**Product**
A four-post drive-on vehicle lift for independent garages and fleet workshops. Mechanics need to stand under cars, pickups and vans with the wheels supported.

**Vehicles**
- Up to 4.8 t, with up to 60% on one axle
- Wheelbase up to 3.7 m; different wheel spacings
- Up to 2.5 m wide over the mirrors
- Tall vans: nothing may cross above the vehicle

**Performance**
- Wheels held at least 1.4 m above their drive-on height by a mechanical lock, not by the drive
- Locking heights no more than 120 mm apart, from 0.5 m of rise upward
- Full rise in 90 s or less
- Stays level with an uneven load

**Access and space**
- Drive-on surface no more than 220 mm above the floor; ramps no steeper than 14 degrees
- Fits a bay 6.1 m long and 4.0 m wide, on flat concrete, without a pit
- Runs on 220 V single phase

**Safety and use**
- No single failure in the lifting gear may drop the vehicle
- Wheels can't roll off either end when raised
- One person operates it from the floor; hand controls no higher than 2.0 m, and no pull over 100 N
- Indoor use with wet tyres, grit and oil; about ten lifts a day

**Business**
- 400 a year
- Factory cost target: US$4,500
- Total mass under 1.5 t, for delivery and unloading in one load

**Maker**
A steel fabricator with a small machine shop. There is no budget for casting or forging tools, and the shop can't cut taper pipe threads.

The designer's answer:

**Loads first**

4.8 t is 47 kN. I rate the lift at 12,000 lb, 53.4 kN, which leaves 13% for tools and cargo. I expect the moving platform to weigh about 0.8 t, so the lifting gear pulls 53.4 + 8 = 61.4 kN. At worst the heavier axle, with 60% of the vehicle, stands right over one end's supports. At a 3.2 m wheelbase a quarter of the other axle's load comes on top, so that end carries 32 + 5.4 + 4 = 41 kN.

**One cylinder, and nothing over the van**

Four cylinders, one per post, would need four sets of barrels, rods and seals, and something to keep them in step. The cost target rules that out. One cylinder under a track would need hoses that follow the platform for 1.6 m. So I put one cylinder on a rail along one side of the bay. Two tall legs carry the rail, two short legs stand free opposite, and nothing crosses above the vehicle.

The cylinder pulls two leaf chains, one to the main side end of each crossrail. A second chain in each crossrail runs from the main leg's base, over one roller, under another and up to the off side leg. What one upright run gains the other loses, so both ends rise together. It also means that each lifting chain carries its whole crossrail, 41 kN at worst. The chains in the crossrails pull 20 kN with the tracks clamped centrally. Plates laced 3 x 4 break at about 76 kN, only 3.8 times that, and lifting chain should have at least 4. So they are laced 4 x 4, which breaks at about 98 kN, 4.9 times the pull.

The rod works in tension. Pushing, a 31.75 mm rod 1.6 m long would buckle near 39 kN (π²EI/L²). An 88.9 mm bore leaves 5,415 mm² round the rod: 61 kN needs 113 bar before friction, and I expect about 130 to 146 with it. A 76.2 mm bore would need 163 bar before friction, too close to the bought power unit's 172 bar relief setting. At 7.6 l/min, the 8.7 litres for the 1,600 mm stroke take 68 s.

**A low deck that still carries an axle**

The crossrails are 127 mm deep and land 50 mm above the floor. Tracks lying on top of them would put the deck at about 304 mm. I hang the tracks between the crossrails, flush with them, so the deck is at 177 mm. The plates that lap over the crossrails reach 192 mm at the ramps and 197 mm at the front.

Each track is a 5 mm bent channel with two 10 mm ribs and a 12 mm tie closing them to a box. Half the rating in one spot at midspan gives 26.7 kN x 4.27 m / 4 = 28.5 kNm. Over about 267 cm³ that is 107 MPa. The channel alone would pass 600 MPa. A plain plate held to 200 MPa would be 49 mm thick, and two would weigh 1.1 t.

The crossrails are 127 x 76 mm box tube. At the heavy end, 18 kN at the off side support x 1.03 m, with 1.3 kNm from the chain's pull above the tube's middle, makes 20 kNm over 90 cm³, about 220 MPa. Clamps let the tracks slide along them to suit the wheels.

The ramps slope at 12 degrees. At 6 degrees they would make the lift 6.12 m long, over the bay. Each ramp pivots 240 mm from its heel. As the platform rises the toe drops and the heel stands about 120 mm above the hinge plate as a chock. Bent 15 mm stops close the other end. I design each for a fifth of the rating, 10.7 kN: at its top, 195 mm up, that gives about 185 MPa in the 300 x 15 mm section.

**Locking the chains**

A latch in every leg would need four latches and a linkage to release them together. I put one latch on the carriage that joins the rod to the chains. Two ears carry a 32 mm pin under the rail, and weighted fans hold it up against two racks of twelve teeth, 100 mm apart. At a tooth the ears pull at 65 degrees, so the wheels press on the rail with 61.4 x tan 65° / 2, about 66 kN a side. Runners of wear steel stand over the rail's side walls to take that.

The release cord travels with the carriage and hangs more than a metre from the lowering handle, so one person can't easily work both at once. A cam therefore props the latch open until the next rise trips it. Whoever stops halfway down and works underneath then has only oil holding the load, so a release beside the lowering handle, open only while held, must replace the cam; its linkage has to be worked out.

**When something breaks**

A burst valve screws directly into the cylinder's pressure port and shuts at 25 l/min, which is 77 mm/s of descent. For the chains, a 3/4 in safety rod hangs in each leg. A taut chain holds a catch upright beside it; when the chain goes slack, a spring tips the catch and a toothed pawl bites the rod. The falling load rolls the pawl in further. Leaf chain doesn't bend sideways, so the main side lifting anchors sit in swivelling blocks that let their catches tip.

A shoe backs the rod opposite the pawl. A main side catch should hold about 95 kN against some 82 kN caught suddenly (2 x 41, with no fall before the bite), but only about 56 kN if its shoe stands 1 mm out; then it slides before it holds. Welding can pull a shoe that far, so each one gets a wear steel liner afterwards. With the pivot's holes reamed, a gauge on the pivot gives the liner's thickness, 2 mm or up to 1 mm either way. The liner is milled to within 0.1 mm and plug welded through the shoe from behind. These welds are ground flush, as the leg's back is only 3 mm away. If 1 mm costs 39 kN, 0.1 mm costs about 4, which leaves 91 kN.

**Making it**

At 400 a year, laser cutting, press braking and welding in fixtures suit the structure, in S355. Legs and tracks have an inside bend radius of twice their thickness. Rails and barrel are sawn from stock sections. Pin holes in cheeks, crossrail ends and catches are reamed in line after welding. Latch pin, axle and roller pins are 42CrMo4; racks, runners and ears are 450 HB wear steel. Piston and gland are turned from continuous-cast iron bar, which needs no pattern. The hydraulic ports are straight-threaded with O-rings, since the shop can't cut tapers.

I buy the power unit, hoses, burst valve, leaf chain, seals, fasteners and graphite-plugged bronze bushes.

The weldments are made and painted first. The rod gets its connector, gland and piston, then goes into the barrel and onto the rail. Crossrails get their rollers, catches and slide blocks, and the legs close round them. The rail is bolted on, the bases anchored and the chains joined. Tracks and power unit follow. The tracks are clamped from below with the empty platform raised.

**Check against the brief**

- Load: not met yet, as the lifting chains are too weak; at 53.4 kN the tracks see 107 MPa and the crossrails about 220, under the 355 at which S355 yields. Legs, rail and welds have still to be worked out; load test to come.
- Locked height: met by calculation, 1,553 mm with the pin seated; the mark that shows it seated is to be tried. Steps: met, 100 mm, from 453 mm.
- Rise time: met by calculation, 68 s.
- Level: each end can be trimmed; behaviour under uneven load to be tested.
- Drive-on height: met, 197 mm at the highest plate. Ramp: met, 12 degrees.
- Wheelbase: met, on 4,110 mm tracks. Wheel spacing: met, the tracks slide. Passage: met with the tracks clamped centrally, about 2.78 m between the catches' tails; 155 mm off centre, as set for car doors, the widest vans come too close to the rail's latch. Overhead: met.
- Bay: met, 5.51 x 3.59 m including the lowering handle. It stands on flat concrete with sixteen 3/4 in anchors; their hold is to be tested.
- Supply: met, 220 V, 2.2 kW.
- Single failure in the lifting gear: not shown. With the shoes' liners set it is 91 kN against 82 kN at a main side catch, but the platform falls a little before the pawl bites. The force of that fall on catch and rod has to be worked out; burst valve to be tested, catches to be drop tested, also with oily rods.
- Roll-off: stops and chocks fitted, to be tested.
- Controls: met, 1.80 m at most. Latch release: about 75 N estimated at the present cord; the new release's pull is to be tested, and the lowering handle's measured. Work by one person stays open until that release is in.
- Wear in grit and daily duty: to be tested. Grip: not shown; wet, oily tyres need a friction of at least 0.21 (tan 12°) on the plain painted ramps, to be tried before release.
- Mass: about 1.4 t estimated without the heavier lifting chain and its parts, to be weighed.
- Cost: not costed; parts and hours have to be priced against the target before release. One cylinder, one latch, stock sections and no casting tools serve it.
- Maker's limits: met.

Some weak spots remain. The chains stay loaded while the lift is latched. I take their breaking load as about 150 kN, 3.6 times the worst pull at rest, but roller friction brings that nearer 2.9 while raising. Lifting chain should have at least 4, reckoned at rest: 4 x 41 = 164 kN. So it must be heavier: 8 x 8 plates of the same pitch break at about 196 kN, 4.8 times the pull at rest and 3.8 times that while raising. Its pins are nearly 58 mm long, though, and the rail's cheeks stand 52 mm apart. Wider cheeks bring the rail pins' keepers into the latch's way, and a connector wide enough for the chain leaves 21 mm a side for wheels of 26 mm. So the rail's heads and the carriage have to be laid out afresh, with wider rollers and clevises. The rollers, 56 and 82 mm, are under the five chain pitches (95 mm) usually advised, because larger ones don't fit the present layout, and a chain of longer pitch would fall further short. So the new heads must take 95 mm rollers, and the crossrails too, unless the chain's maker, still to be asked, can show enough life on 56 mm. The latch pin can perch on a tooth's 3 mm tip and slip off later. Friction can hold a round pin on any tip it has to pass, so the horn that carries the release cord has its end painted white, to be read from the floor before anyone goes under. With the pin seated, the white end lies across the rail's lower edge. On a tip the pin stands 17 mm lower, which turns the ears by 10 degrees. The horn's end, 300 mm along from the axle, then drops by about 50 mm and hangs clear below the rail. At about 350 mm of rise the rack's lead-in slope holds the pin as high as a seat does, with no tooth behind it, so the mark counts only from 453 mm up. This mark has still to be tried, from the floor and under load. The model below has neither the heavier lifting chain with its larger rollers nor the release that replaces the cam. The lift can't be sold before it has these, its catches have passed their drop tests and the mark has been tried. Below 453 mm only oil holds the platform.

design.py (build123d, millimetres) builds the pieces and their assembly, and ends with product, the parts list, where each made piece names the folder of its shop programs. Part 1 of 3:

FILE: design.py
"""Four post drive-on vehicle lift for 12,000 lb. A cylinder on the top rail pulls the platform up by two leaf chains."""
from math import acos, asin, cos, degrees, pi, radians, sin, sqrt, tan

from build123d import *


# Layout
SPAN, CLEAR = 4270, 2940  # leg centres along the tracks; clear width between the legs
STROKE = 1600  # of cylinder and platform alike
CAPACITY, RELIEF_BAR = 53400, 172  # newtons; with the platform and friction the oil needs about 130 bar
PLATE, HEAVY, SHEET = 10, 12, 5  # plate thicknesses
BEND_R = 10  # inside radius in the bent sheet
PLAY, BUSH_FIT = 0.1, 0.08  # a pin is this much under its hole, a bush this much over its seat

# Threads: major diameter, pitch
UNC_1_4, UNC_5_16, UNC_1_2, UNC_3_4 = (6.35, 1.27), (7.94, 1.411), (12.7, 1.954), (19.05, 2.54)
UNS_1, UNF_1_1_8, UNF_1_1_4, SAE_6 = (25.4, 1.814), (28.58, 2.117), (31.75, 2.117), (14.29, 1.411)
GLAND_THREAD, PISTON_THREAD, LATCH_THREAD, KEEPER_THREAD = (94, 2), (20, 2.5), (20, 2.5), (8, 1.25)
BOLT_HOLE, WASHER_T, LOCK_T, ROD_NUT_H, JAM_H = 14, 2.4, 3.2, 16.3, 18.3  # for 1/2 in bolts; 3/4 in nut; 1-1/4 in jam nut

# Leaf chains: BL666 lifts, BL644 levels the crossrails
LINK_PITCH, LINK_H, LINK_T, LINK_PIN = 19.05, 18, 3.3, 7.94
LACING, SLOT_W, SLOT_DEPTH, PIN_EDGE = 4 * LINK_T, 7, 20, 9.5  # BL666 clevis, three slots
CHAIN_HOLE, CHAIN_W = 8, 44.3
TONGUE_T, TONGUE_GAP = 6, 7.2  # two tongues lace with a BL644 master link, which has two plates between them and one outside each

# Legs; y runs outward from the mouth of the channel
MAIN_H, OFF_H = 2740, 2030
OFF_TOP = PLATE + OFF_H + HEAVY
LEG_BACK, LEG_DEPTH, LEG_FLARE, LEG_LIP = 112, 152, 19, 38
LEG_MOUTH = LEG_BACK + 2 * LEG_DEPTH * tan(radians(LEG_FLARE))
BASE, BASE_Y, ANCHOR_GRID, ANCHOR_HOLE = 254, 58, 196, 22
PIN_Y, ROD_U = 40, 82  # line of the pins and lifting chains; the safety rod beyond that line
ROD_HOLE, ROD_FOOT, ROD_TIP, ROD_THREAD = 20, 100, 30, 90  # the rod ends short of the base
RAIL_BOLTS = [(x, y) for y in (-56, 56) for x in (-40, 40)]
CHAIN_WINDOW = (40, 50)
LUG_L, LUG_H, LUG_BACK_H, LUG_PIN = 80, 26, 36, 16.5  # the lug rises to the back of the leg
STUD_L, STUD_HEAD_D, STUD_HEAD_H, STUD_TONGUE, STUD_TIP, STUD_HOLE = 110, 38, 12, 21, 48, 27
BRACKET_W, BRACKET_H, BRACKET_D, UNIT_GRID, UNIT_HOLE, UNIT_Z = 160, 180, 45, (124, 76), 9, 2350  # NEMA 56 foot
BRACKET_T, BRACKET_R, BRACKET_TAIL, UNIT_Y = 8, 18, 60, 35  # the tails lie on the leg's back; the unit's middle from that corner

# Top rail; x from a leg's centre, z from the rail's underside
RAIL_W, RAIL_H, RAIL_WALL, RAIL_R = 101.6, 152.4, 9.53, 14
REAR_HEAD, FRONT_HEAD, CHEEK_GAP = 215, 175, 52
RAIL_L = SPAN - REAR_HEAD - FRONT_HEAD - 2 * PLATE
RAIL_Y, RAIL_Z = CLEAR / 2 + PIN_Y, MAIN_H + 3 * PLATE
MAIN_ROD_L, OFF_ROD_L = RAIL_Z + ROD_TIP - ROD_FOOT, OFF_TOP + ROD_TIP - ROD_FOOT
WHEEL_D, WHEEL_W, WHEEL_BUSH, AXLE_D = 106, 26, 44, 35
RUNNER_W, RUNNER_H, RUNNER_L = 20, 15, STROKE + 220
AXIS_Z, CHAIN_DZ = RAIL_H + RUNNER_H + WHEEL_D / 2, 14  # the cylinder's axis; a chain lies above it and a chain below
BIG_PIN, BIG_BUSH, RAIL_ROLLER_D, RAIL_ROLLER_W = 30, 38, 82, 50
RAIL_PITCH_R = (RAIL_ROLLER_D + LINK_H) / 2
RETURN_Z = AXIS_Z - CHAIN_DZ - 2 * RAIL_PITCH_R  # the long chain's run inside the rail
REAR_PINS = [(RAIL_PITCH_R, AXIS_Z + CHAIN_DZ - RAIL_PITCH_R), (168, RETURN_Z + RAIL_PITCH_R)]  # for whole chain links
FRONT_PINS = [(-RAIL_PITCH_R, RETURN_Z - RAIL_PITCH_R), (-130, AXIS_Z)]
KEEPER_L, KEEPER_W, KEEPER_T, KEEPER_UP, KEEPER_HOLES = 68, 24, 6, 22, 44
RAIL_PIN_L, RAIL_PIN_SLOT = 86, 2 * PLATE + CHEEK_GAP
TEETH, TOOTH_PITCH, TOOTH_ROOT, TOOTH_TIP, TOOTH_LAND = 12, 100, 12, 29, 3
RACK_LEAD, RACK_X, RACK_T = 130, -1075, 15

# Cylinder
BARREL_D, BORE_D, RAM_D, RAM_TAP_DRILL = 101.6, 88.9, UNF_1_1_4[0], 29.6
SKIRT_D, WEAR_RING = 88.5, (85.8, 50, 20)  # of piston and cap; the piston runs on its wear ring
GLAND_D = 88.75  # close enough to keep its O-ring from extruding
GLAND_FLANGE, GLAND_THREAD_END, GLAND_BODY, GLAND_L, GLAND_NOSE_D = 12, 36, 64, 105, 60
SLEEVE_D, SLEEVE_L, SLEEVE_SOCKET, SLEEVE_THREAD_L, RELIEF_W = 114.3, 70, 16, 27, 5
SLEEVE_LEAD_IN, SLEEVE_LAND, BARREL_MOUTH = 91, 40, 90.5  # the cone that closes the seals, where it ends, and the barrel's chamfer
PISTON_L, PISTON_PLAIN, PISTON_HOLE, PISTON_SCREW_L, RAM_TAIL = 80, 33, 21, 80, 23
PISTON_AT = GLAND_L + 10  # the platform lands before the piston meets the gland
RAM_END = PISTON_AT + PISTON_L + RAM_TAIL  # with the platform down
CAP_SPIGOT, CAP_H, CAP_BEVEL = 15, 35, 4.5
BARREL_FROM, BARREL_TO = GLAND_FLANGE + SLEEVE_L - SLEEVE_SOCKET, RAM_END + STROKE + CAP_SPIGOT
EYE_D, EYE_W, EYE_REACH = 70, 50, 55
GLAND_X = SPAN / 2 + FRONT_PINS[1][0] - EYE_REACH - CAP_H - BARREL_TO
PORTS, PORT_HOLE, PORT_BORE = (104, BARREL_TO - 26), 12, 8
BOSS_D, BOSS_H, BOSS_SPIGOT, BOSS_THREAD_L, BOSS_TAP_DRILL = 25, 22, 5, 13, 12.9
SEAT_D, SEAT_FLOOR_D, SEAT_DEPTH = 15.65, 14.6, 2.5  # the O-ring's seat in an SAE J1926 -6 port
ROD_SEAL, WIPER, PISTON_SEAL = (41.3, 30, 9), (38.1, 2, 5), (76.2, 30, 10.5)  # grooves: diameter, start, width
WIPER_MOUTH = 35  # open in front of the wiper's lip, which sheds the dirt
GLAND_RING, PISTON_RING = (83.3, 54, 4.8), (37.3, 12, 4.8)  # grooves for O-rings of 3.53 cord, 90 Shore
SPANNER_PCD, SPANNER_D, SPANNER_DEPTH = 70, 8, 8
BURST_VALVE_H = 28

# Carriage and safety latch; x from the axle
CONNECTOR_W, CONNECTOR_H, CONNECTOR_TAIL, CONNECTOR_NOSE, RAM_SCREWED = 50, 60, 55, 80, 35
CHAIN_PIN_L, CHAIN_PIN_HOLE = 50.8, 7.91
AXLE_X = GLAND_X - 110 - STROKE  # with the platform down the chains put the latch at the rear of the rail
RAM_FROM = AXLE_X + CONNECTOR_NOSE - RAM_SCREWED
RAM_L = GLAND_X + PISTON_AT + PISTON_PLAIN - RAM_FROM
RAM_THREAD_L, RAM_TAPPED, RAM_DRILLED, RAM_CHAMFER = RAM_SCREWED + 23, 36, 50, 1.5
EAR_GAP, FAN_R, FAN_FROM, FAN_TO, HUB_D = 106, 325, 134, 190, 96
ARM_L, ARM_W, ARM_ANGLE, ARM_EYE = 275, 48, 65, 66  # the angle at which the pin sits behind a tooth
LATCH_PIN_D, LATCH_SEAT, LATCH_STUB = 32, 25, 42
HORN, HORN_W, CORD_END_Z = (300, -215), 30, 1750  # the eye for the release cord, and the height of its loop
TOP_LOCK = RACK_X + (TEETH - 1) * TOOTH_PITCH + LATCH_PIN_D / 2 - ARM_L * cos(radians(ARM_ANGLE)) - AXLE_X  # the rise at the last tooth
ARM_DOWN = degrees(asin((AXIS_Z + LATCH_PIN_D / 2) / ARM_L))  # short of the rack the pin runs on the rail's underside
CAM_PIVOT, CAM_L, CAM_BIG, CAM_SMALL, CAM_WASHER = (-80, -8), 56, 24, 14, 4
CAM_SLEEVE_D, CAM_SLEEVE_L = 15, 12  # DIN 179

# Crossrails and rod catches; u outward and v up from the catch's pivot
CROSS_W, CROSS_H, CROSS_WALL, CROSS_R, CROSS_Z = 76.2, 127, 7.94, 12, 50
PIVOT_Z, LOWER_PIN_V, SMALL_PIN, SMALL_BUSH = 185, -105, 25, 33
CROSS_ROLLER_D, CROSS_FLANGE_D, CROSS_ROLLER_W, CROSS_GROOVE_W = 56, 70, 37, 32.4
SPACER_D, SPACER_L = 35, 9
CROSS_PITCH_R = (CROSS_ROLLER_D + LINK_H) / 2
NOSE_U, GUIDE_L, SHOE_V, SHOE_H = 102, 36, -58, 80  # the shoe stands between two rod guides
LINER_W, LINER_H, LINER_T, PLUG_HOLE, PLUG_GRID = 50, 76, 2, 10, 28  # the liner is milled to between 1 and 3, to a gauge
SHOE_U = NOSE_U + LINER_T  # the shoe's back
GUIDE_TOP, CROSS_GAP = SHOE_V + SHOE_H + PLATE, CROSS_W - 2 * PLATE
CATCH_T, CATCH_GAP, CATCH_TOP, BAR_W = 8, 38, 140, 50
# The pawl's crests lie on an arc whose centre is off the pivot, so they meet the rod at a steady 9 degrees
PAWL_R, PAWL_OFFSET, PAWL_ANGLE = 76, 12, 24
PAWL_W, PAWL_BAR, PAWL_BACK, PAWL_PITCH, PAWL_PLAY = 25, 25, 51, 5, 0.3
PAWL_L = CROSS_GAP - 2 * PAWL_PLAY  # shut in between the crossrail's end plates
PAWL_SEAT = Rot(0, 0, -PAWL_ANGLE)
PAWL_CRESTS = [(sqrt(PAWL_R ** 2 - (n * PAWL_PITCH + PAWL_OFFSET) ** 2), n * PAWL_PITCH) for n in range(-3, 4)]
PAWL_ROOTS = [((x0 + x1 - PAWL_PITCH) / 2, (y0 + y1 + x0 - x1) / 2) for (x0, y0), (x1, y1) in zip(PAWL_CRESTS, PAWL_CRESTS[1:])]
CATCH_TILT = PAWL_ANGLE - degrees(asin((PAWL_R - ROD_U + UNC_3_4[0] / 2) / PAWL_OFFSET))  # until the pawl meets the rod
SPRING_D, SPRING_WIRE, SPRING_COILS, SPRING_FREE, SPRING_L = 26, 2, 7, 70, 30
FORK_U, FORK_SLOT, FORK_ROOT = 62, 21, 70
BLOCK_V, BLOCK_T, BLOCK_W, BLOCK_H = 81, CATCH_GAP - 1, 60, 70  # so high that the jam nut swings clear of the catch
TRUNNION_V, TRUNNION_L = BLOCK_V + BLOCK_H / 2, CATCH_GAP + 2 * CATCH_T
TRUNNION_D, TRUNNION_HOLE, TRUNNION_ROOT, TRUNNION_SWING = 19.7, 20, 0.5, 24
ANCHOR_V, ANCHOR_L, ANCHOR_THREAD, ANCHOR_NUT_H = 176, 85, 80, 15.5  # the anchor's shoulder; it trims 4 down or 25 up
ANCHOR_D, ANCHOR_W, ANCHOR_HEAD = 55, 44.45, 34
SLIDE_U, SLIDE_V, SLIDE_W, SLIDE_H, SLIDE_PLAY = 79, -100, 34, 60, 0.5
SLIDE_T = (LEG_MOUTH - CROSS_W) / 2 - (PIN_Y + SLIDE_U) * tan(radians(LEG_FLARE)) - (SHEET + SLIDE_PLAY) / cos(radians(LEG_FLARE))
SLIDE_SECTION = [(-SLIDE_W / 2, 0), (SLIDE_W / 2, 0),
                 *[(u, SLIDE_T - u * tan(radians(LEG_FLARE))) for u in (SLIDE_W / 2, -SLIDE_W / 2)]]
SLIDE_SCREWS, SLIDE_HOLE, SLIDE_RECESS = (-15, 15), 10.5, 20
SLIDE_SHOULDER, SLIDE_TIP = 10, 13  # ISO 7379: the shoulder, as long as it is thick, seats on the steel and spares the plastic
SLIDE_FLOOR = SLIDE_SHOULDER - PLAY
RING_GROOVES = {25: (23.9, 1.3), 35: (33, 1.6)}  # DIN 471: shaft, groove diameter and width
PIN_END, END_FLOAT = 5, 0.3  # a pin beyond its groove; play under each snap ring

# Tracks, ramps and stops; the end pieces' x runs from a crossrail's centre
TRACK_L, TRACK_W, TRACK_H = 4110, 356, CROSS_H  # they hang between the crossrails, flush with them
TRACK_GAUGE, TRACK_SHIFT = 1275, 155  # as clamped, with room for the driver's door; they slide to suit the vehicle
DECK_Z = CROSS_Z + CROSS_H
RIB_H, RIB_Y = TRACK_H - SHEET, 80
TIE_L = 3900  # closes the ribs to a box
LAP_X = (SPAN - TRACK_L) / 2 + 25  # hinge plate and stop shelf lap over the deck
CLAMP_L, CLAMP_W, CLAMP_BOLTS, CLAMP_BOLT_L = 134, 100, [(-47, 0), (47, 0)], 158.75
RAMP_T, RAMP_ANGLE, RAMP_L = 15, 12, 850
RAMP_HEEL, CHOCK_ANGLE, CHOCK_RISE = 240, 50, 400  # off the floor the toe drops, and the heel stands 120 over the deck
HINGE_PLATE_X, HINGE_X = -72, -306
KNUCKLE_D, KNUCKLE_BORE, KNUCKLE_L, RAMP_PIN_GRIP = 44.45, 25.4, 2 * RIB_Y - PLATE - 1, 2 * RIB_Y + PLATE + 1
HINGE_Z = (RAMP_L - RAMP_HEEL) * sin(radians(RAMP_ANGLE)) - KNUCKLE_D / 2 * cos(radians(RAMP_ANGLE))
SHELF_T, SHELF_X, STOP_X, STOP_BOLT_X, STOP_BOLT_Y = 20, 205, 95, 130, 105
STOP_T, STOP_R, STOP_W, STOP_TOP_W, STOP_FLAT, STOP_RISE, STOP_SQUARE, STOP_ANGLE = 15, 35, 300, 220, 145, 215, 70, 65

# Power unit; x away from its foot, z from the foot's middle
MOTOR_X, MOTOR_D, TANK_D, VALVE_W, VALVE_Z = 95, 165, 170, 140, -160
UNIT_PORTS, CONTROL_ANGLE, SWITCH_BOX_AT = (115, 70), -50, (105, 0, -70)
BUTTON_AT, HANDLE_AT, HANDLE_L, HANDLE_LEAN = (145, 26, -650), (104, 0, -150), 460, 25  # both under 1.8 m from the floor
FOOT_T, ELBOW_UP, ELBOW_OUT = 4, 12, 28

S355, C45, IRON = "structural steel S355", "steel C45", "ductile iron"
ALLOY, WEAR = "alloy steel 42CrMo4", "wear steel 450 HB"  # the alloy comes as toughened bar, 30 HRC
UP = (Align.CENTER, Align.CENTER, Align.MIN)
DOWN = (Align.CENTER, Align.CENTER, Align.MAX)


def outline(*corners):
    """A polygon in the open sketch; a corner's third number is its radius."""
    Polygon(*[corner[:2] for corner in corners], align=None)
    for x, y, radius in (corner for corner in corners if len(corner) == 3):
        fillet(vertices().sort_by_distance((x, y, 0))[0], radius)


def holes(diameter, *places):
    with Locations(*places):
        Circle(diameter / 2, mode=Mode.SUBTRACT)


def groove(radius, start, width, beyond):
    """A groove in the open half section, from its floor's radius to a radius beyond the surface."""
    with Locations(((radius + beyond) / 2, start + width / 2)):
        Rectangle(abs(beyond - radius), width, mode=Mode.SUBTRACT)


def polar(radius, angle):
    return radius * cos(radians(angle)), radius * sin(radians(angle))


# ---- Legs

def make_leg(height):
    half = LEG_MOUTH / 2
    with BuildPart() as leg:
        with BuildSketch():
            with BuildLine():
                FilletPolyline((half - LEG_LIP, 0), (half, 0), (LEG_BACK / 2, LEG_DEPTH), (-LEG_BACK / 2, LEG_DEPTH),
                               (-half, 0), (LEG_LIP - half, 0), radius=BEND_R + SHEET)
                offset(amount=SHEET, side=Side.LEFT)
            make_face()
        extrude(amount=height, dir=(0, 0, 1))
    return leg.part


def make_main_leg():
    return make_leg(MAIN_H)


def make_off_side_leg():
    return make_leg(OFF_H)


def make_base_plate():
    with BuildPart() as base:
        with BuildSketch():
            RectangleRounded(BASE, BASE, 20)
            holes(ANCHOR_HOLE, *GridLocations(ANCHOR_GRID, ANCHOR_GRID, 2, 2).local_locations)
        extrude(amount=PLATE)
    return base.part


def cap_outline():
    outline((-45, -38, 40), (45, -38, 40), (122, -8, 10), (63, 161, 8), (-63, 161, 8), (-122, -8, 10))
    holes(ROD_HOLE, (0, PIN_Y + ROD_U))


def make_main_cap():
    with BuildPart() as cap:
        with BuildSketch():
            cap_outline()
            holes(BOLT_HOLE, *[(x, PIN_Y + y) for x, y in RAIL_BOLTS])
            with Locations((0, PIN_Y)):
                RectangleRounded(*CHAIN_WINDOW, 5, mode=Mode.SUBTRACT)
        extrude(amount=PLATE)
    return cap.part


def make_off_side_cap():
    with BuildPart() as cap:
        with BuildSketch():
            cap_outline()
            holes(STUD_HOLE, (0, PIN_Y + CROSS_PITCH_R))
        extrude(amount=HEAVY)
    return cap.part


def make_chain_lug():
    """A pair takes a BL644 master link at the foot of a main leg"""
    with BuildPart() as lug:
        with BuildSketch():
            outline((-10, 0), (LUG_L - 10, 0), (LUG_L - 10, LUG_BACK_H), (15, LUG_H, 10), (-10, LUG_H, 8))
            holes(CHAIN_HOLE, (0, LUG_PIN))
        extrude(amount=TONGUE_T)
    return lug.part


def bracket_notch():
    """The leg's corner, as it is cut from each flange of the unit bracket."""
    tip = -BRACKET_D - BRACKET_TAIL
    with BuildSketch() as notch:
        outline((-BRACKET_D, -UNIT_Y, BEND_R + SHEET), (-BRACKET_D, BRACKET_W / 2), (tip, BRACKET_W / 2),
                (tip, -UNIT_Y - BRACKET_TAIL * tan(radians(LEG_FLARE))))
    return notch.sketch


def make_unit_bracket():
    """Its flanges saddle the leg's corner and are welded to its side and back, so that the motor doesn't shake it"""
    tip = -BRACKET_D - BRACKET_TAIL
    with BuildPart() as bracket:
        with BuildSketch(Plane.XZ):
            with BuildLine():
                FilletPolyline((tip, -BRACKET_H / 2), (0, -BRACKET_H / 2), (0, BRACKET_H / 2), (tip, BRACKET_H / 2),
                               radius=BRACKET_R + BRACKET_T)
                offset(amount=BRACKET_T, side=Side.LEFT)
            make_face()
        extrude(amount=BRACKET_W / 2, both=True)
        extrude(bracket_notch(), amount=BRACKET_H, both=True, mode=Mode.SUBTRACT)
        with Locations(Plane.YZ), GridLocations(*UNIT_GRID, 2, 2):
            Hole(UNIT_HOLE / 2, BRACKET_T)
    return bracket.part


def make_threaded_bar(diameter, length, edge=1):
    with BuildPart() as bar:
        Cylinder(diameter / 2, length, align=UP)
        chamfer(bar.edges().filter_by(GeomType.CIRCLE), edge)
    return bar.part


def make_main_safety_rod():
    return make_threaded_bar(UNC_3_4[0], MAIN_ROD_L)


def make_off_side_safety_rod():
    return make_threaded_bar(UNC_3_4[0], OFF_ROD_L)


def make_chain_stud():
    """Hangs a BL644 master link from an off side cap and trims the crossrail's level."""
    with BuildPart() as stud:
        Cylinder(UNS_1[0] / 2, STUD_L, align=UP)
        chamfer(stud.edges().sort_by(Axis.Z)[-1], 1.5)
        Cylinder(STUD_HEAD_D / 2, STUD_HEAD_H + STUD_TONGUE, align=DOWN)
        with Locations((0, 0, -STUD_HEAD_H)), GridLocations(2 * TONGUE_T + TONGUE_GAP + STUD_HEAD_D, 0, 2, 1):
            Box(STUD_HEAD_D, STUD_HEAD_D, STUD_TONGUE, align=DOWN, mode=Mode.SUBTRACT)
        with Locations((0, 0, -STUD_HEAD_H - STUD_TONGUE)):
            Box(TONGUE_GAP, STUD_HEAD_D, SLOT_DEPTH, align=UP, mode=Mode.SUBTRACT)
        with Locations(Plane.YZ), Locations((0, PIN_EDGE - STUD_HEAD_H - STUD_TONGUE)):
            Hole(CHAIN_HOLE / 2)
    return stud.part

# ---- Top rail

def make_box_tube(width, height, wall, radius, length):
    with BuildPart() as tube:
        with BuildSketch(Plane.YZ):
            RectangleRounded(width, height, radius)
            RectangleRounded(width - 2 * wall, height - 2 * wall, radius - wall, mode=Mode.SUBTRACT)
        extrude(amount=length)
    return tube.part


def make_top_rail():
    return make_box_tube(RAIL_W, RAIL_H, RAIL_WALL, RAIL_R, RAIL_L)


def make_rail_end():
    with BuildPart() as end:
        with BuildSketch():
            Rectangle(RAIL_W, RAIL_H, align=(Align.CENTER, Align.MIN))
            with Locations((0, RETURN_Z)):
                RectangleRounded(*reversed(CHAIN_WINDOW), 5, mode=Mode.SUBTRACT)
        extrude(amount=PLATE)
    return end.part


def make_rail_foot():
    with BuildPart() as foot:
        with BuildSketch():
            outline((-105, -48, 8), (-58, -78, 20), (58, -78, 20), (110, -58, 20), (270, -58, 8), (270, 58, 8),
                    (130, 58, 20), (55, 110, 20), (-55, 110, 20), (-105, 48, 8))
            holes(BOLT_HOLE, *RAIL_BOLTS)
            holes(ROD_HOLE, (0, ROD_U))
            RectangleRounded(*CHAIN_WINDOW, 5, mode=Mode.SUBTRACT)
        extrude(amount=PLATE)
    return foot.part


def keeper_screws(pins, sides):
    """Two screws above each pin (side 1) or below it (side -1)."""
    return [(x + dx, z + side * KEEPER_UP) for (x, z), side in zip(pins, sides) for dx in (-KEEPER_HOLES / 2, KEEPER_HOLES / 2)]


REAR_SCREWS, FRONT_SCREWS = keeper_screws(REAR_PINS, (1, 1)), keeper_screws(FRONT_PINS, (1, -1))


def make_rear_cheek():
    with BuildPart() as cheek:
        with BuildSketch():
            outline((-95, 0), (REAR_HEAD, 0), (REAR_HEAD, 205, 12), (-15, 275, 65))
            holes(BIG_PIN, *REAR_PINS)
            holes(KEEPER_THREAD[0], *REAR_SCREWS)
        extrude(amount=PLATE)
    return cheek.part


def make_front_cheek():
    with BuildPart() as cheek:
        with BuildSketch():
            outline((-FRONT_HEAD, 0), (75, 0), (-105, 258, 30), (-FRONT_HEAD, 258, 20))
            holes(BIG_PIN, *FRONT_PINS)
            holes(KEEPER_THREAD[0], *FRONT_SCREWS)
        extrude(amount=PLATE)
    return cheek.part

def make_head_bracket():
    with BuildPart() as bracket:
        with BuildSketch():
            RectangleRounded(80, 100, 4)
            holes(11, (0, 30), (0, -5))
        extrude(amount=KEEPER_T)
    return bracket.part


def make_cylinder_guide():
    with BuildPart() as guide:
        with BuildSketch():
            RectangleRounded(45, 150, 4)
        extrude(amount=KEEPER_T)
    return guide.part


def make_runner():
    with BuildPart() as runner:
        Box(RUNNER_L, RUNNER_W, RUNNER_H, align=(Align.MIN, Align.CENTER, Align.MIN))
    return runner.part


def make_rack():
    """The first tooth's face is at x = 0; the teeth point down, and each has a pocket that fits the latch pin."""
    corners, pocket = [(-RACK_LEAD, 0), (-RACK_LEAD, -2)], LATCH_PIN_D / 2 + 0.3
    for face_x in range(0, TEETH * TOOTH_PITCH, TOOTH_PITCH):
        corners += [(face_x - TOOTH_LAND, -TOOTH_TIP), (face_x, -TOOTH_TIP), (face_x, -TOOTH_ROOT, pocket), (face_x + 34, -TOOTH_ROOT)]
    with BuildPart() as rack:
        with BuildSketch():
            outline(*corners[:-1], (TEETH * TOOTH_PITCH, -TOOTH_ROOT), (TEETH * TOOTH_PITCH, 0))
        extrude(amount=RACK_T)
    return rack.part


def make_keeper():
    with BuildPart() as keeper:
        with BuildSketch():
            RectangleRounded(KEEPER_L, KEEPER_W, 3)
            holes(9, (-KEEPER_HOLES / 2, 0), (KEEPER_HOLES / 2, 0))
        extrude(amount=KEEPER_T)
    return keeper.part


def make_rail_pin():
    with BuildPart() as pin:
        Cylinder((BIG_PIN - PLAY) / 2, RAIL_PIN_L, align=UP)
        chamfer(pin.edges().filter_by(GeomType.CIRCLE), 1.5)
        with Locations((0, KEEPER_UP, RAIL_PIN_SLOT - END_FLOAT)):  # the keeper's slot
            Box(BIG_PIN, KEEPER_W + 2 * END_FLOAT, KEEPER_T + 2 * END_FLOAT, align=UP, mode=Mode.SUBTRACT)
    return pin.part


def make_plain_roller(diameter, width, bush):
    with BuildPart() as roller:
        Cylinder(diameter / 2, width)
        Hole(bush / 2)
        chamfer(roller.edges().filter_by(GeomType.CIRCLE), 1)
    return roller.part


def make_rail_roller():
    return make_plain_roller(RAIL_ROLLER_D, RAIL_ROLLER_W, BIG_BUSH)


# ---- Cylinder

def make_barrel():
    with BuildPart() as barrel:
        with Locations((0, 0, BARREL_FROM)):
            Cylinder(BARREL_D / 2, BARREL_TO - BARREL_FROM, align=UP)
            Cone(BARREL_MOUTH / 2, 0, BARREL_MOUTH / 2, align=UP, mode=Mode.SUBTRACT)
        Hole(BORE_D / 2, 2 * BARREL_TO)
        with Locations(*[Location((0, BARREL_D / 2, z), (-90, 0, 0)) for z in PORTS]):
            Hole(PORT_HOLE / 2, BARREL_D / 4)
    return barrel.part


def make_head_sleeve():
    """Holds the gland's thread and its whole seat. Its socket centres it on the barrel, so the weld lies outside the bore"""
    thread, socket, relief_end = GLAND_THREAD[0] / 2, (BARREL_D + PLAY) / 2, SLEEVE_THREAD_L + RELIEF_W
    with BuildPart() as sleeve:
        with BuildSketch(Plane.XZ):
            outline((thread, 0), (SLEEVE_D / 2, 0), (SLEEVE_D / 2, SLEEVE_L), (socket, SLEEVE_L), (socket, SLEEVE_L - SLEEVE_SOCKET),
                    (BORE_D / 2, SLEEVE_L - SLEEVE_SOCKET), (BORE_D / 2, SLEEVE_LAND), (SLEEVE_LEAD_IN / 2, relief_end),
                    (thread, relief_end))
        revolve()
    return sleeve.part


def make_base_cap():
    spigot, rim = SKIRT_D / 2, BARREL_D / 2
    with BuildPart() as cap:
        with BuildSketch(Plane.XZ):
            outline((0, -CAP_SPIGOT), (spigot - 1, -CAP_SPIGOT), (spigot, 1 - CAP_SPIGOT), (spigot, 0), (rim - CAP_BEVEL, 0),
                    (rim, CAP_BEVEL), (rim, CAP_H), (0, CAP_H))
        revolve()
    return cap.part


def make_cylinder_eye():
    with BuildPart() as eye:
        with BuildSketch():
            Circle(EYE_D / 2)
            Rectangle(EYE_REACH, EYE_D, align=(Align.MAX, Align.CENTER))
            holes(BIG_PIN, (0, 0))
        extrude(amount=EYE_W)
    return eye.part


def make_port_boss():
    with BuildPart() as boss:
        Cylinder(BOSS_D / 2, BOSS_H, align=UP)
        Cylinder((PORT_HOLE - 2 * PLAY) / 2, BOSS_SPIGOT, align=DOWN)
        with Locations((0, 0, BOSS_H)):
            CounterBoreHole(PORT_BORE / 2, SAE_6[0] / 2, BOSS_THREAD_L)
            Hole(BOSS_TAP_DRILL / 2, BOSS_THREAD_L + 4)
            Cone(SEAT_FLOOR_D / 2, SEAT_D / 2, SEAT_DEPTH, align=DOWN, mode=Mode.SUBTRACT)
    return boss.part


def make_gland():
    bore, body, thread = (RAM_D + PLAY) / 2, GLAND_D / 2, GLAND_THREAD[0] / 2
    with BuildPart() as gland:
        with BuildSketch(Plane.XZ):
            outline((bore, 0), (BARREL_D / 2, 0), (BARREL_D / 2, GLAND_FLANGE), (thread, GLAND_FLANGE),
                    (thread, GLAND_THREAD_END - 1.5), (thread - 1.5, GLAND_THREAD_END), (body, GLAND_THREAD_END),
                    (body, GLAND_BODY - 2), (body - 1, GLAND_BODY), (GLAND_NOSE_D / 2, GLAND_BODY),
                    (GLAND_NOSE_D / 2, GLAND_L), (bore, GLAND_L))
            groove(thread - 1.5, GLAND_FLANGE, RELIEF_W, thread + 1)
            groove(GLAND_RING[0] / 2, *GLAND_RING[1:], thread)
            for diameter, start, width in ((WIPER_MOUTH, 0, WIPER[1]), WIPER, ROD_SEAL):
                groove(diameter / 2, start, width, 0)
        revolve()
        with PolarLocations(SPANNER_PCD / 2, 2):  # for a pin spanner
            Cylinder(SPANNER_D / 2, SPANNER_DEPTH, align=UP, mode=Mode.SUBTRACT)
    return gland.part


def make_piston():
    """The rod's end seats in its socket, drawn in by a screw with thread locker."""
    plain, hole, skirt = (RAM_D + PLAY) / 2, PISTON_HOLE / 2, SKIRT_D / 2
    with BuildPart() as piston:
        with BuildSketch(Plane.XZ):
            outline((plain + 1, 0), (skirt - 1, 0), (skirt, 1), (skirt, PISTON_L - 1), (skirt - 1, PISTON_L),
                    (hole, PISTON_L), (hole, PISTON_PLAIN), (plain, PISTON_PLAIN), (plain, 2))
            for diameter, start, width in (PISTON_SEAL, WEAR_RING):
                groove(diameter / 2, start, width, BORE_D)
            groove(PISTON_RING[0] / 2, *PISTON_RING[1:], 0)
        revolve()
    return piston.part


def make_piston_rod():
    """Its piston end is smooth for the seals to pass. The connector, locked on first, holds it against the piston's screw."""
    with BuildPart() as ram:
        add(make_threaded_bar(RAM_D, RAM_L, RAM_CHAMFER))
        with Locations((0, 0, RAM_L)):
            CounterBoreHole((PISTON_THREAD[0] - PISTON_THREAD[1]) / 2, PISTON_THREAD[0] / 2, RAM_TAPPED, RAM_DRILLED)
    return ram.part


# ---- Carriage and safety latch

def make_connector():
    """Joins the piston rod to both BL666 chains and carries the axle."""
    with BuildPart() as connector:
        with BuildSketch(Plane.XZ):
            with Locations((-CONNECTOR_TAIL, 0)):
                Rectangle(CONNECTOR_TAIL + CONNECTOR_NOSE, CONNECTOR_H, align=(Align.MIN, Align.CENTER))
            holes(AXLE_D, (0, 0))
            holes(CHAIN_PIN_HOLE, *[(PIN_EDGE - CONNECTOR_TAIL, z) for z in (-CHAIN_DZ, CHAIN_DZ)])
        extrude(amount=CONNECTOR_W / 2, both=True)
        with Locations((-CONNECTOR_TAIL, 0, 0)), GridLocations(0, LACING, 1, 3):
            Box(2 * SLOT_DEPTH, SLOT_W, CONNECTOR_H, mode=Mode.SUBTRACT)
        with Locations(Plane.YZ.offset(CONNECTOR_NOSE)):
            CounterBoreHole(RAM_TAP_DRILL / 2, RAM_D / 2, RAM_SCREWED + 5, RAM_SCREWED + 11)
    return connector.part


def make_ring_pin(size, grip):
    """A pin with a snap ring groove at each end of its grip."""
    floor, width = RING_GROOVES[size]
    radius, start = (size - PLAY) / 2, grip / 2 + END_FLOAT
    end = start + width + PIN_END
    with BuildPart() as pin:
        with BuildSketch(Plane.XZ):
            outline((0, -end), (radius - 1, -end), (radius, 1 - end), (radius, end - 1), (radius - 1, end), (0, end))
            groove(floor / 2, start, width, size)
            groove(floor / 2, -start - width, width, size)
        revolve()
    return pin.part


AXLE_GRIP = EAR_GAP + 2 * PLATE


def make_axle():
    return make_ring_pin(AXLE_D, AXLE_GRIP)


def make_wheel():
    return make_plain_roller(WHEEL_D, WHEEL_W, WHEEL_BUSH)


def make_latch_ear():
    """The fan outweighs the arm, and holds the latch pin up against the racks."""
    top, bottom = polar(FAN_R, FAN_FROM), polar(FAN_R, FAN_TO)
    swing = degrees(acos(HUB_D / 2 / FAN_R))  # from a corner of the fan to its tangent on the hub
    with BuildPart() as ear:
        with BuildSketch() as shape:
            with BuildLine():
                CenterArc((0, 0), FAN_R, FAN_FROM, FAN_TO - FAN_FROM)
                Polyline(bottom, polar(HUB_D / 2, FAN_TO + swing), (0, 0), polar(HUB_D / 2, FAN_FROM - swing), top)
            make_face()
            fillet(shape.vertices().sort_by_distance((0, 0, 0))[-2:], 45)
            Circle(HUB_D / 2)
            Rectangle(ARM_L, ARM_W, rotation=-ARM_ANGLE, align=(Align.MIN, Align.CENTER))
            with Locations(polar(ARM_L, -ARM_ANGLE)):
                Circle(ARM_EYE / 2)
                Circle(LATCH_SEAT / 2, mode=Mode.SUBTRACT)
            holes(AXLE_D, (0, 0))
            holes(10.5, CAM_PIVOT)
        extrude(amount=PLATE)
    return ear.part


def make_release_ear():
    """The outer ear has a horn behind the rail: 75 N straight down on its cord opens the latch and stands the cam up.
    The horn's end is painted white, and lies across the rail's lower edge when the pin is seated."""
    eye = polar(ARM_L, -ARM_ANGLE)
    with BuildPart() as ear:
        add(make_latch_ear())
        with BuildSketch():
            SlotCenterPoint((Vector(eye) + Vector(HORN)) / 2, HORN, HORN_W)
            holes(LATCH_SEAT, eye)
            holes(10.5, HORN)
        extrude(amount=PLATE)
    return ear.part


def make_latch_pin():
    body, seat, thread = LATCH_PIN_D / 2, (LATCH_SEAT - PLAY) / 2, LATCH_THREAD[0] / 2
    shoulder, end = EAR_GAP / 2, EAR_GAP / 2 + LATCH_STUB
    with BuildPart() as pin:
        with BuildSketch(Plane.XZ):
            outline((0, 0), (body, 0), (body, shoulder), (seat, shoulder), (seat, shoulder + PLATE - 1),
                    (thread, shoulder + PLATE - 1), (thread, end - 1.5), (thread - 1.5, end), (0, end))
        revolve()
        mirror(about=Plane.XY)
    return pin.part


def make_latch_cam():
    """Trails on a runner. Stood on end it props the latch open, 3 degrees past centre, until the next rise trips it"""
    side = degrees(acos((CAM_SMALL - CAM_BIG) / CAM_L))
    (x0, y0), (x1, y1) = polar(CAM_SMALL, side), polar(CAM_BIG, side)
    with BuildPart() as cam:
        with BuildSketch():
            with BuildLine():
                Line((x0, y0), (CAM_L + x1, y1))
                ThreePointArc((CAM_L + x1, y1), (CAM_L + CAM_BIG, 0), (CAM_L + x1, -y1))
                Line((CAM_L + x1, -y1), (x0, -y0))
                ThreePointArc((x0, -y0), (-CAM_SMALL, 0), (x0, y0))
            make_face()
            holes(CAM_SLEEVE_D + 0.3, (0, 0))
        extrude(amount=PLATE, dir=(0, 0, 1))
    return cam.part


# ---- Crossrails and rod catches

def make_crossrail():
    return make_box_tube(CROSS_W, CROSS_H, CROSS_WALL, CROSS_R, CLEAR)


def make_crossrail_end():
    """Stands on the base plate when the platform is down"""
    bottom = PLATE - PIVOT_Z
    with BuildPart() as end:
        with BuildSketch():
            outline((-PIN_Y, bottom, 5), (SHOE_U, bottom, 70), (SHOE_U, GUIDE_TOP), (NOSE_U - GUIDE_L, GUIDE_TOP, 5), (30, 38, 30),
                    (-PIN_Y, 38, 30))
            holes(SMALL_PIN, (0, 0), (0, LOWER_PIN_V))
            holes(KEEPER_THREAD[0], *[(SLIDE_U, SLIDE_V + v) for v in SLIDE_SCREWS])
        extrude(amount=PLATE)
    return end.part


def make_slide_block():
    """Two at each corner run on the leg's flared walls, and guide the platform both ways. UHMW, given as HDPE"""
    with BuildPart() as block:
        with BuildSketch(Plane.XZ):
            outline(*SLIDE_SECTION)
        extrude(amount=SLIDE_H / 2, both=True)
        with Locations(*[(0, v, SLIDE_FLOOR) for v in SLIDE_SCREWS]):
            Hole(SLIDE_HOLE / 2)
            Cylinder(SLIDE_RECESS / 2, SLIDE_T, align=UP, mode=Mode.SUBTRACT)
    return block.part


def make_rod_guide():
    """Two keep the safety rod between pawl and shoe; the upper one seats the spring and ends the catch's swing"""
    with BuildPart() as guide:
        with BuildSketch():
            with Locations((0, NOSE_U - GUIDE_L / 2 - ROD_U)):
                Rectangle(CROSS_GAP, GUIDE_L)
            holes(ROD_HOLE, (0, 0))
        extrude(amount=PLATE)
    return guide.part


def make_shoe():
    """Backs the safety rod opposite the pawl, so that the bite doesn't bend it"""
    with BuildPart() as shoe:
        Box(CROSS_GAP, SHOE_H, PLATE, align=UP)
        with GridLocations(PLUG_GRID, 0, 2, 1):  # for the liner's plug welds
            Hole(PLUG_HOLE / 2)
    return shoe.part


def make_shoe_liner():
    """Sets the shoe's distance from the catch's pivot after welding"""
    with BuildPart() as liner:
        Box(LINER_W, LINER_H, LINER_T, align=UP)
    return liner.part


def make_crossrail_roller():
    with BuildPart() as roller:
        Cylinder(CROSS_FLANGE_D / 2, CROSS_ROLLER_W)
        Hole(SMALL_BUSH / 2)
        chamfer(roller.edges().filter_by(GeomType.CIRCLE), 1)
        with BuildSketch(Plane.XZ), Locations((CROSS_ROLLER_D / 2, 0)):
            Rectangle(CROSS_FLANGE_D, CROSS_GROOVE_W, align=(Align.MIN, Align.CENTER))
        revolve(mode=Mode.SUBTRACT)
    return roller.part


def make_roller_spacer():
    """Two centre each main side roller between the end plates"""
    return make_ring(SMALL_PIN, SPACER_D, SPACER_L)


def make_roller_pin():
    return make_ring_pin(SMALL_PIN, CROSS_W)


def make_catch_side():
    web, waist, fork = CROSS_PITCH_R + LINK_H / 2 + CATCH_T + 4, 55, GUIDE_TOP + SPRING_L - 6
    with BuildPart() as side:
        with BuildSketch():
            outline((-24, -33, 22), (24, -33, 20), (68, -53, 8), (83, -12, 8), (waist, -2, 3), (waist, fork, 5),
                    (NOSE_U, fork, 3), (NOSE_U, 90, 20), (web, 90, 5), (web, CATCH_TOP, 6), (-36, CATCH_TOP, 6), (-36, 72, 5),
                    (-110, 72, 8), (-110, 56, 4), (-24, 16, 5))
            holes(SMALL_PIN, (0, 0))
            holes(TRUNNION_HOLE, (0, TRUNNION_V))  # for the anchor block
            with Locations(PAWL_SEAT * Pos((PAWL_BACK + PAWL_R) / 2, 0)):
                Rectangle(PAWL_R - PAWL_BACK + PAWL_PLAY, PAWL_W + PAWL_PLAY, mode=Mode.SUBTRACT)
        extrude(amount=CATCH_T)
    return side.part


def make_catch_bar():
    """One ties the catch's tail. At the off side the other bears on the taut chain, which holds the catch upright."""
    with BuildPart() as bar:
        Box(BAR_W, CATCH_GAP, CATCH_T, align=UP)
    return bar.part


def make_pawl():
    """A toothed eccentric about the catch's pivot. It locks on the rod at a friction of 0.16, and the load rolls it in"""
    with BuildPart() as pawl:
        with BuildSketch():
            with Locations((PAWL_BACK, 0)):
                Rectangle(PAWL_BAR, PAWL_W, align=(Align.MIN, Align.CENTER))
            with Locations(*PAWL_ROOTS):
                Rectangle(PAWL_W, PAWL_W, rotation=-45, align=Align.MIN, mode=Mode.SUBTRACT)
        extrude(amount=PAWL_L / 2, both=True)
    return pawl.part

def make_spring_fork():
    """Straddles the safety rod on top of the spring"""
    with BuildPart() as fork:
        with BuildSketch():
            with Locations((0, FORK_U)):
                Rectangle(CATCH_GAP, NOSE_U - FORK_U, align=(Align.CENTER, Align.MIN))
            with Locations((0, NOSE_U)):
                SlotOverall(2 * (NOSE_U - FORK_ROOT), FORK_SLOT, rotation=90, mode=Mode.SUBTRACT)
        extrude(amount=CATCH_T)
    return fork.part


def make_catch_spring():
    return make_ring(SPRING_D - 2 * SPRING_WIRE, SPRING_D, SPRING_L)


def make_anchor_block():
    """Holds the lifting anchor. A leaf chain can't bend sideways, so it swivels on greased trunnions and lets the catch tip"""
    with BuildPart() as block:
        Box(BLOCK_T, BLOCK_W, BLOCK_H, align=UP)
        with Locations((0, 0, BLOCK_H / 2)):
            Cylinder(TRUNNION_D / 2, TRUNNION_L, rotation=(0, 90, 0))
        fillet(block.edges().filter_by(GeomType.CIRCLE).sort_by(Axis.X)[1:-1], TRUNNION_ROOT)
        Hole(UNF_1_1_8[0] / 2)
    return block.part


def make_lifting_anchor():
    """A 1-1/8 NF stud with a clevis for the BL666 chain. Unpinned and set by half turns, it levels the tracks lengthwise."""
    with BuildPart() as anchor:
        Cylinder(UNF_1_1_8[0] / 2, ANCHOR_L, align=DOWN)
        chamfer(anchor.edges().sort_by(Axis.Z)[0], 1.5)
        with BuildSketch():
            Circle(ANCHOR_D / 2)
            Rectangle(ANCHOR_D, ANCHOR_W, mode=Mode.INTERSECT)
        extrude(amount=ANCHOR_HEAD)
        with Locations((0, 0, ANCHOR_HEAD)), GridLocations(0, LACING, 1, 3):
            Box(ANCHOR_D, SLOT_W, SLOT_DEPTH, align=DOWN, mode=Mode.SUBTRACT)
        with Locations(Plane.XZ), Locations((0, ANCHOR_HEAD - PIN_EDGE)):
            Hole(CHAIN_HOLE / 2)
    return anchor.part


# ---- Tracks, ramps and stops

def make_track():
    with BuildPart() as track:
        with BuildSketch(Plane.YZ):
            with BuildLine():
                FilletPolyline((TRACK_W / 2, 0), (TRACK_W / 2, TRACK_H), (-TRACK_W / 2, TRACK_H), (-TRACK_W / 2, 0),
                               radius=BEND_R + SHEET)
                offset(amount=SHEET, side=Side.LEFT)
            make_face()
        extrude(amount=TRACK_L, dir=(1, 0, 0))
    return track.part


def make_track_rib():
    """Two stiffen each deck"""
    with BuildPart() as rib:
        Box(TRACK_L, RIB_H, PLATE, align=(Align.CENTER, Align.MIN, Align.MIN))
    return rib.part


def make_track_end():
    with BuildPart() as end:
        Box(TRACK_W, TRACK_H, PLATE, align=(Align.CENTER, Align.MIN, Align.MIN))
    return end.part


def make_track_tie():
    with BuildPart() as tie:
        Box(TIE_L, 2 * RIB_Y - PLATE, HEAVY, align=UP)
    return tie.part

def make_hinge_plate():
    """Hangs the track's whole width on the rear crossrail."""
    with BuildPart() as plate:
        with BuildSketch():
            with Locations((HINGE_PLATE_X, 0)):
                Rectangle(LAP_X - HINGE_PLATE_X, TRACK_W, align=(Align.MIN, Align.CENTER))
            holes(UNC_1_2[0], *CLAMP_BOLTS)
        extrude(amount=RAMP_T)
    return plate.part


def make_track_clamp():
    """Two bolts draw it up under a crossrail, which holds that end of the track down and in place"""
    with BuildPart() as clamp:
        with BuildSketch():
            RectangleRounded(CLAMP_L, CLAMP_W, 8)
            holes(BOLT_HOLE, *CLAMP_BOLTS)
        extrude(amount=HEAVY)
    return clamp.part


def make_ramp_bracket():
    """About the ramp's pin. Its foot runs on under its weld, as it props the loaded track; its slopes stop the ramp, down and as a chock"""
    def slope_x(angle, z):
        return (z - KNUCKLE_D / 2 / cos(radians(angle))) / tan(radians(angle))

    face, top = -HINGE_X - CROSS_W / 2, DECK_Z - HINGE_Z
    knee = polar(KNUCKLE_D / 2 / cos(radians(CHOCK_ANGLE - RAMP_ANGLE) / 2), 90 + (CHOCK_ANGLE + RAMP_ANGLE) / 2)
    with BuildPart() as bracket:
        with BuildSketch():
            outline((slope_x(CHOCK_ANGLE, -HINGE_Z), -HINGE_Z, 5), (face, -HINGE_Z, 20), (face, top),
                    (slope_x(RAMP_ANGLE, top), top), (*knee, 40))
            holes(KNUCKLE_BORE, (0, 0))
        extrude(amount=PLATE)
    return bracket.part


def make_knuckle():
    return make_ring(KNUCKLE_BORE, KNUCKLE_D, KNUCKLE_L)


def make_ramp():
    with BuildPart() as ramp:
        with BuildSketch(), Locations((RAMP_HEEL, 0)):
            Rectangle(RAMP_L, TRACK_W, align=(Align.MAX, Align.CENTER))
        extrude(amount=RAMP_T)
    return ramp.part


def make_ramp_pin():
    return make_ring_pin(SMALL_PIN, RAMP_PIN_GRIP)


def make_stop_shelf():
    """Hangs the track on the front crossrail, and backs the end stop up to its bend."""
    with BuildPart() as shelf:
        with BuildSketch():
            outline((-LAP_X, -TRACK_W / 2), (SHELF_X, -TRACK_W / 2, 8), (SHELF_X, TRACK_W / 2, 8), (-LAP_X, TRACK_W / 2))
            holes(BOLT_HOLE, (STOP_BOLT_X, -STOP_BOLT_Y), (STOP_BOLT_X, STOP_BOLT_Y))
            holes(UNC_1_2[0], *CLAMP_BOLTS)
        extrude(amount=SHELF_T)
    return shelf.part


def make_end_stop():
    rise_x, rise_z = polar(STOP_RISE, STOP_ANGLE)
    with BuildPart() as stop:
        with BuildSketch(Plane.XZ):
            with BuildLine():
                FilletPolyline((0, 0), (STOP_FLAT, 0), (STOP_FLAT + rise_x, rise_z), radius=STOP_R + STOP_T)
                offset(amount=STOP_T, side=Side.LEFT)
            make_face()
        extrude(amount=STOP_W / 2, both=True)
        with BuildSketch(Location((STOP_FLAT, 0, 0), (0, -STOP_ANGLE, 0))):  # the upright narrows toward its top
            outline((STOP_SQUARE, STOP_W / 2), (STOP_RISE, STOP_TOP_W / 2), (STOP_RISE, STOP_W / 2))
            mirror(about=Plane.XZ)
        extrude(amount=STOP_T, mode=Mode.SUBTRACT)
        with Locations(*[(STOP_BOLT_X - STOP_X, y, STOP_T) for y in (-STOP_BOLT_Y, STOP_BOLT_Y)]):
            Hole(BOLT_HOLE / 2, STOP_T)
    return stop.part


# ---- Bought parts

def make_ring(inside, outside, height):
    with BuildPart() as ring:
        Cylinder(outside / 2, height, align=UP)
        Hole(inside / 2)
    return ring.part


def make_nut(diameter, flats, height, insert=0):
    with BuildPart() as nut:
        with BuildSketch():
            RegularPolygon(flats / 2, 6, major_radius=False)
        extrude(amount=height)
        Cylinder(flats * 0.46, height + insert, align=UP)
        Hole(diameter / 2)
    return nut.part


def make_bolt(diameter, length, flats, head):
    with BuildPart() as bolt:
        with BuildSketch():
            RegularPolygon(flats / 2, 6, major_radius=False)
        extrude(amount=head)
        Cylinder(diameter / 2, length, align=DOWN)
    return bolt.part


def make_cap_screw(diameter, length, head, key):
    with BuildPart() as screw:
        Cylinder(head / 2, diameter, align=UP)
        Cylinder(diameter / 2, length, align=DOWN)
        with BuildSketch(Plane.XY.offset(diameter)):
            RegularPolygon(key / 2, 6, major_radius=False)
        extrude(amount=-diameter / 2, mode=Mode.SUBTRACT)
    return screw.part


def make_shoulder_screw(shoulder, length, thread, tip, head):
    with BuildPart() as screw:
        Cylinder(head / 2, 0.7 * shoulder, align=UP)
        Cylinder(shoulder / 2, length, align=DOWN)
        Cylinder(thread / 2, length + tip, align=DOWN)
        with BuildSketch(Plane.XY.offset(0.7 * shoulder)):
            RegularPolygon(shoulder / 4, 6, major_radius=False)
        extrude(amount=-0.4 * shoulder, mode=Mode.SUBTRACT)
    return screw.part


def make_button_screw():
    """ISO 7380 M10 x 50."""
    with BuildPart() as screw:
        with BuildSketch(Plane.XZ):
            outline((0, -50), (5, -50), (5, 0), (8.75, 0), (8.75, 2, 1), (3.5, 5.5), (0, 5.5))
        revolve()
    return screw.part


def make_floor_anchor():
    """What stands above the concrete"""
    with BuildPart() as anchor:
        Cylinder(18.7, 3, align=UP)
        with Locations((0, 0, 3)):
            add(make_nut(UNC_3_4[0], 28.6, ROD_NUT_H))
        with Locations((0, 0, 26)):
            Cylinder(UNC_3_4[0] / 2, 26 + PLATE, align=DOWN)
    return anchor.part


def make_split_ring(inside, outside, height):
    with BuildPart() as ring:
        add(make_ring(inside, outside, height))
        Box(3, outside, height, align=(Align.CENTER, Align.MIN, Align.MIN), mode=Mode.SUBTRACT)
    return ring.part


def make_snap_ring(size):
    floor, width = RING_GROOVES[size]
    return make_split_ring(floor, floor + size / 4, width - PLAY)


def make_o_ring(bore, cord=3.53):
    with BuildPart() as ring:
        Torus((bore + cord) / 2, cord / 2)
    return ring.part


def make_cup_seal(inside, outside, height):
    """Its lips are at the top, drawn free: the groove squeezes them by 12%."""
    r0, r1 = inside / 2, outside / 2
    lip = 0.07 * (r1 - r0)
    with BuildPart() as seal:
        with BuildSketch(Plane.XZ):
            outline((r0, 0), (r1, 0), (r1 + lip, height), (r1 - 1, height), ((r0 + r1) / 2, 0.6 * height),
                    (r0 + 1, height), (r0 - lip, height))
        revolve()
    return seal.part


def make_chain_end():
    """The last two links of a BL666 chain, from the open pin hole along +x."""
    with BuildPart() as chain:
        for link, packs in enumerate((3, 4)):
            for pack in range(packs):
                with BuildSketch(Plane.XY.offset((pack - (packs - 1) / 2) * LACING)), Locations(((link + 0.5) * LINK_PITCH, 0)):
                    SlotCenterToCenter(LINK_PITCH, LINK_H)
                extrude(amount=LINK_T - PLAY, both=True)
        Box(6 * LINK_PITCH, 2 * LINK_H, 12 * LINK_T, mode=Mode.INTERSECT)  # the outermost plates are single
        with Locations((LINK_PITCH, 0), (2 * LINK_PITCH, 0)):
            Cylinder(LINK_PIN / 2, CHAIN_W)
        Hole(CHAIN_HOLE / 2, CHAIN_W)
    return chain.part


def make_master_link():
    with BuildPart() as link:
        with BuildSketch(*[Plane.XY.offset(n * LINK_T) for n in (-3.5, -0.5, 0.5, 3.5)]), Locations((LINK_PITCH / 2, 0)):
            SlotCenterToCenter(LINK_PITCH, LINK_H)
        extrude(amount=LINK_T / 2, both=True)
        with Locations((0, 0), (LINK_PITCH, 0)):
            Cylinder(LINK_PIN / 2, 30.8)
    return link.part


def make_elbow():
    """Screws in along -z; its 3/8 JIC hose end points to +x."""
    with BuildPart() as elbow:
        Cylinder(SAE_6[0] / 2, 10, align=DOWN)
        Box(20, 20, ELBOW_UP + 10, align=UP)
        with BuildSketch(Plane.YZ), Locations((0, ELBOW_UP)):
            RegularPolygon(8.75, 6, major_radius=False)
        extrude(amount=ELBOW_OUT)
        with Locations((0, 0, ELBOW_UP + PORT_BORE / 2)):
            Cylinder(PORT_BORE / 2, 40, align=DOWN, mode=Mode.SUBTRACT)
        with Locations(Location((0, 0, ELBOW_UP), (0, 90, 0))):
            Cylinder(PORT_BORE / 2 - 0.5, ELBOW_OUT, align=UP, mode=Mode.SUBTRACT)
    return elbow.part


def make_burst_valve():
    """Screws straight into the rod end's port, and shuts if a hose or fitting fails"""
    with BuildPart() as valve:
        add(make_bolt(SAE_6[0], 10, 22, BURST_VALVE_H))
        with Locations((0, 0, BURST_VALVE_H)):
            CounterBoreHole(PORT_BORE / 2, SAE_6[0] / 2, BOSS_THREAD_L)
    return valve.part


CONTROLS = Location((MOTOR_X, 0, 0), (0, 0, CONTROL_ANGLE))
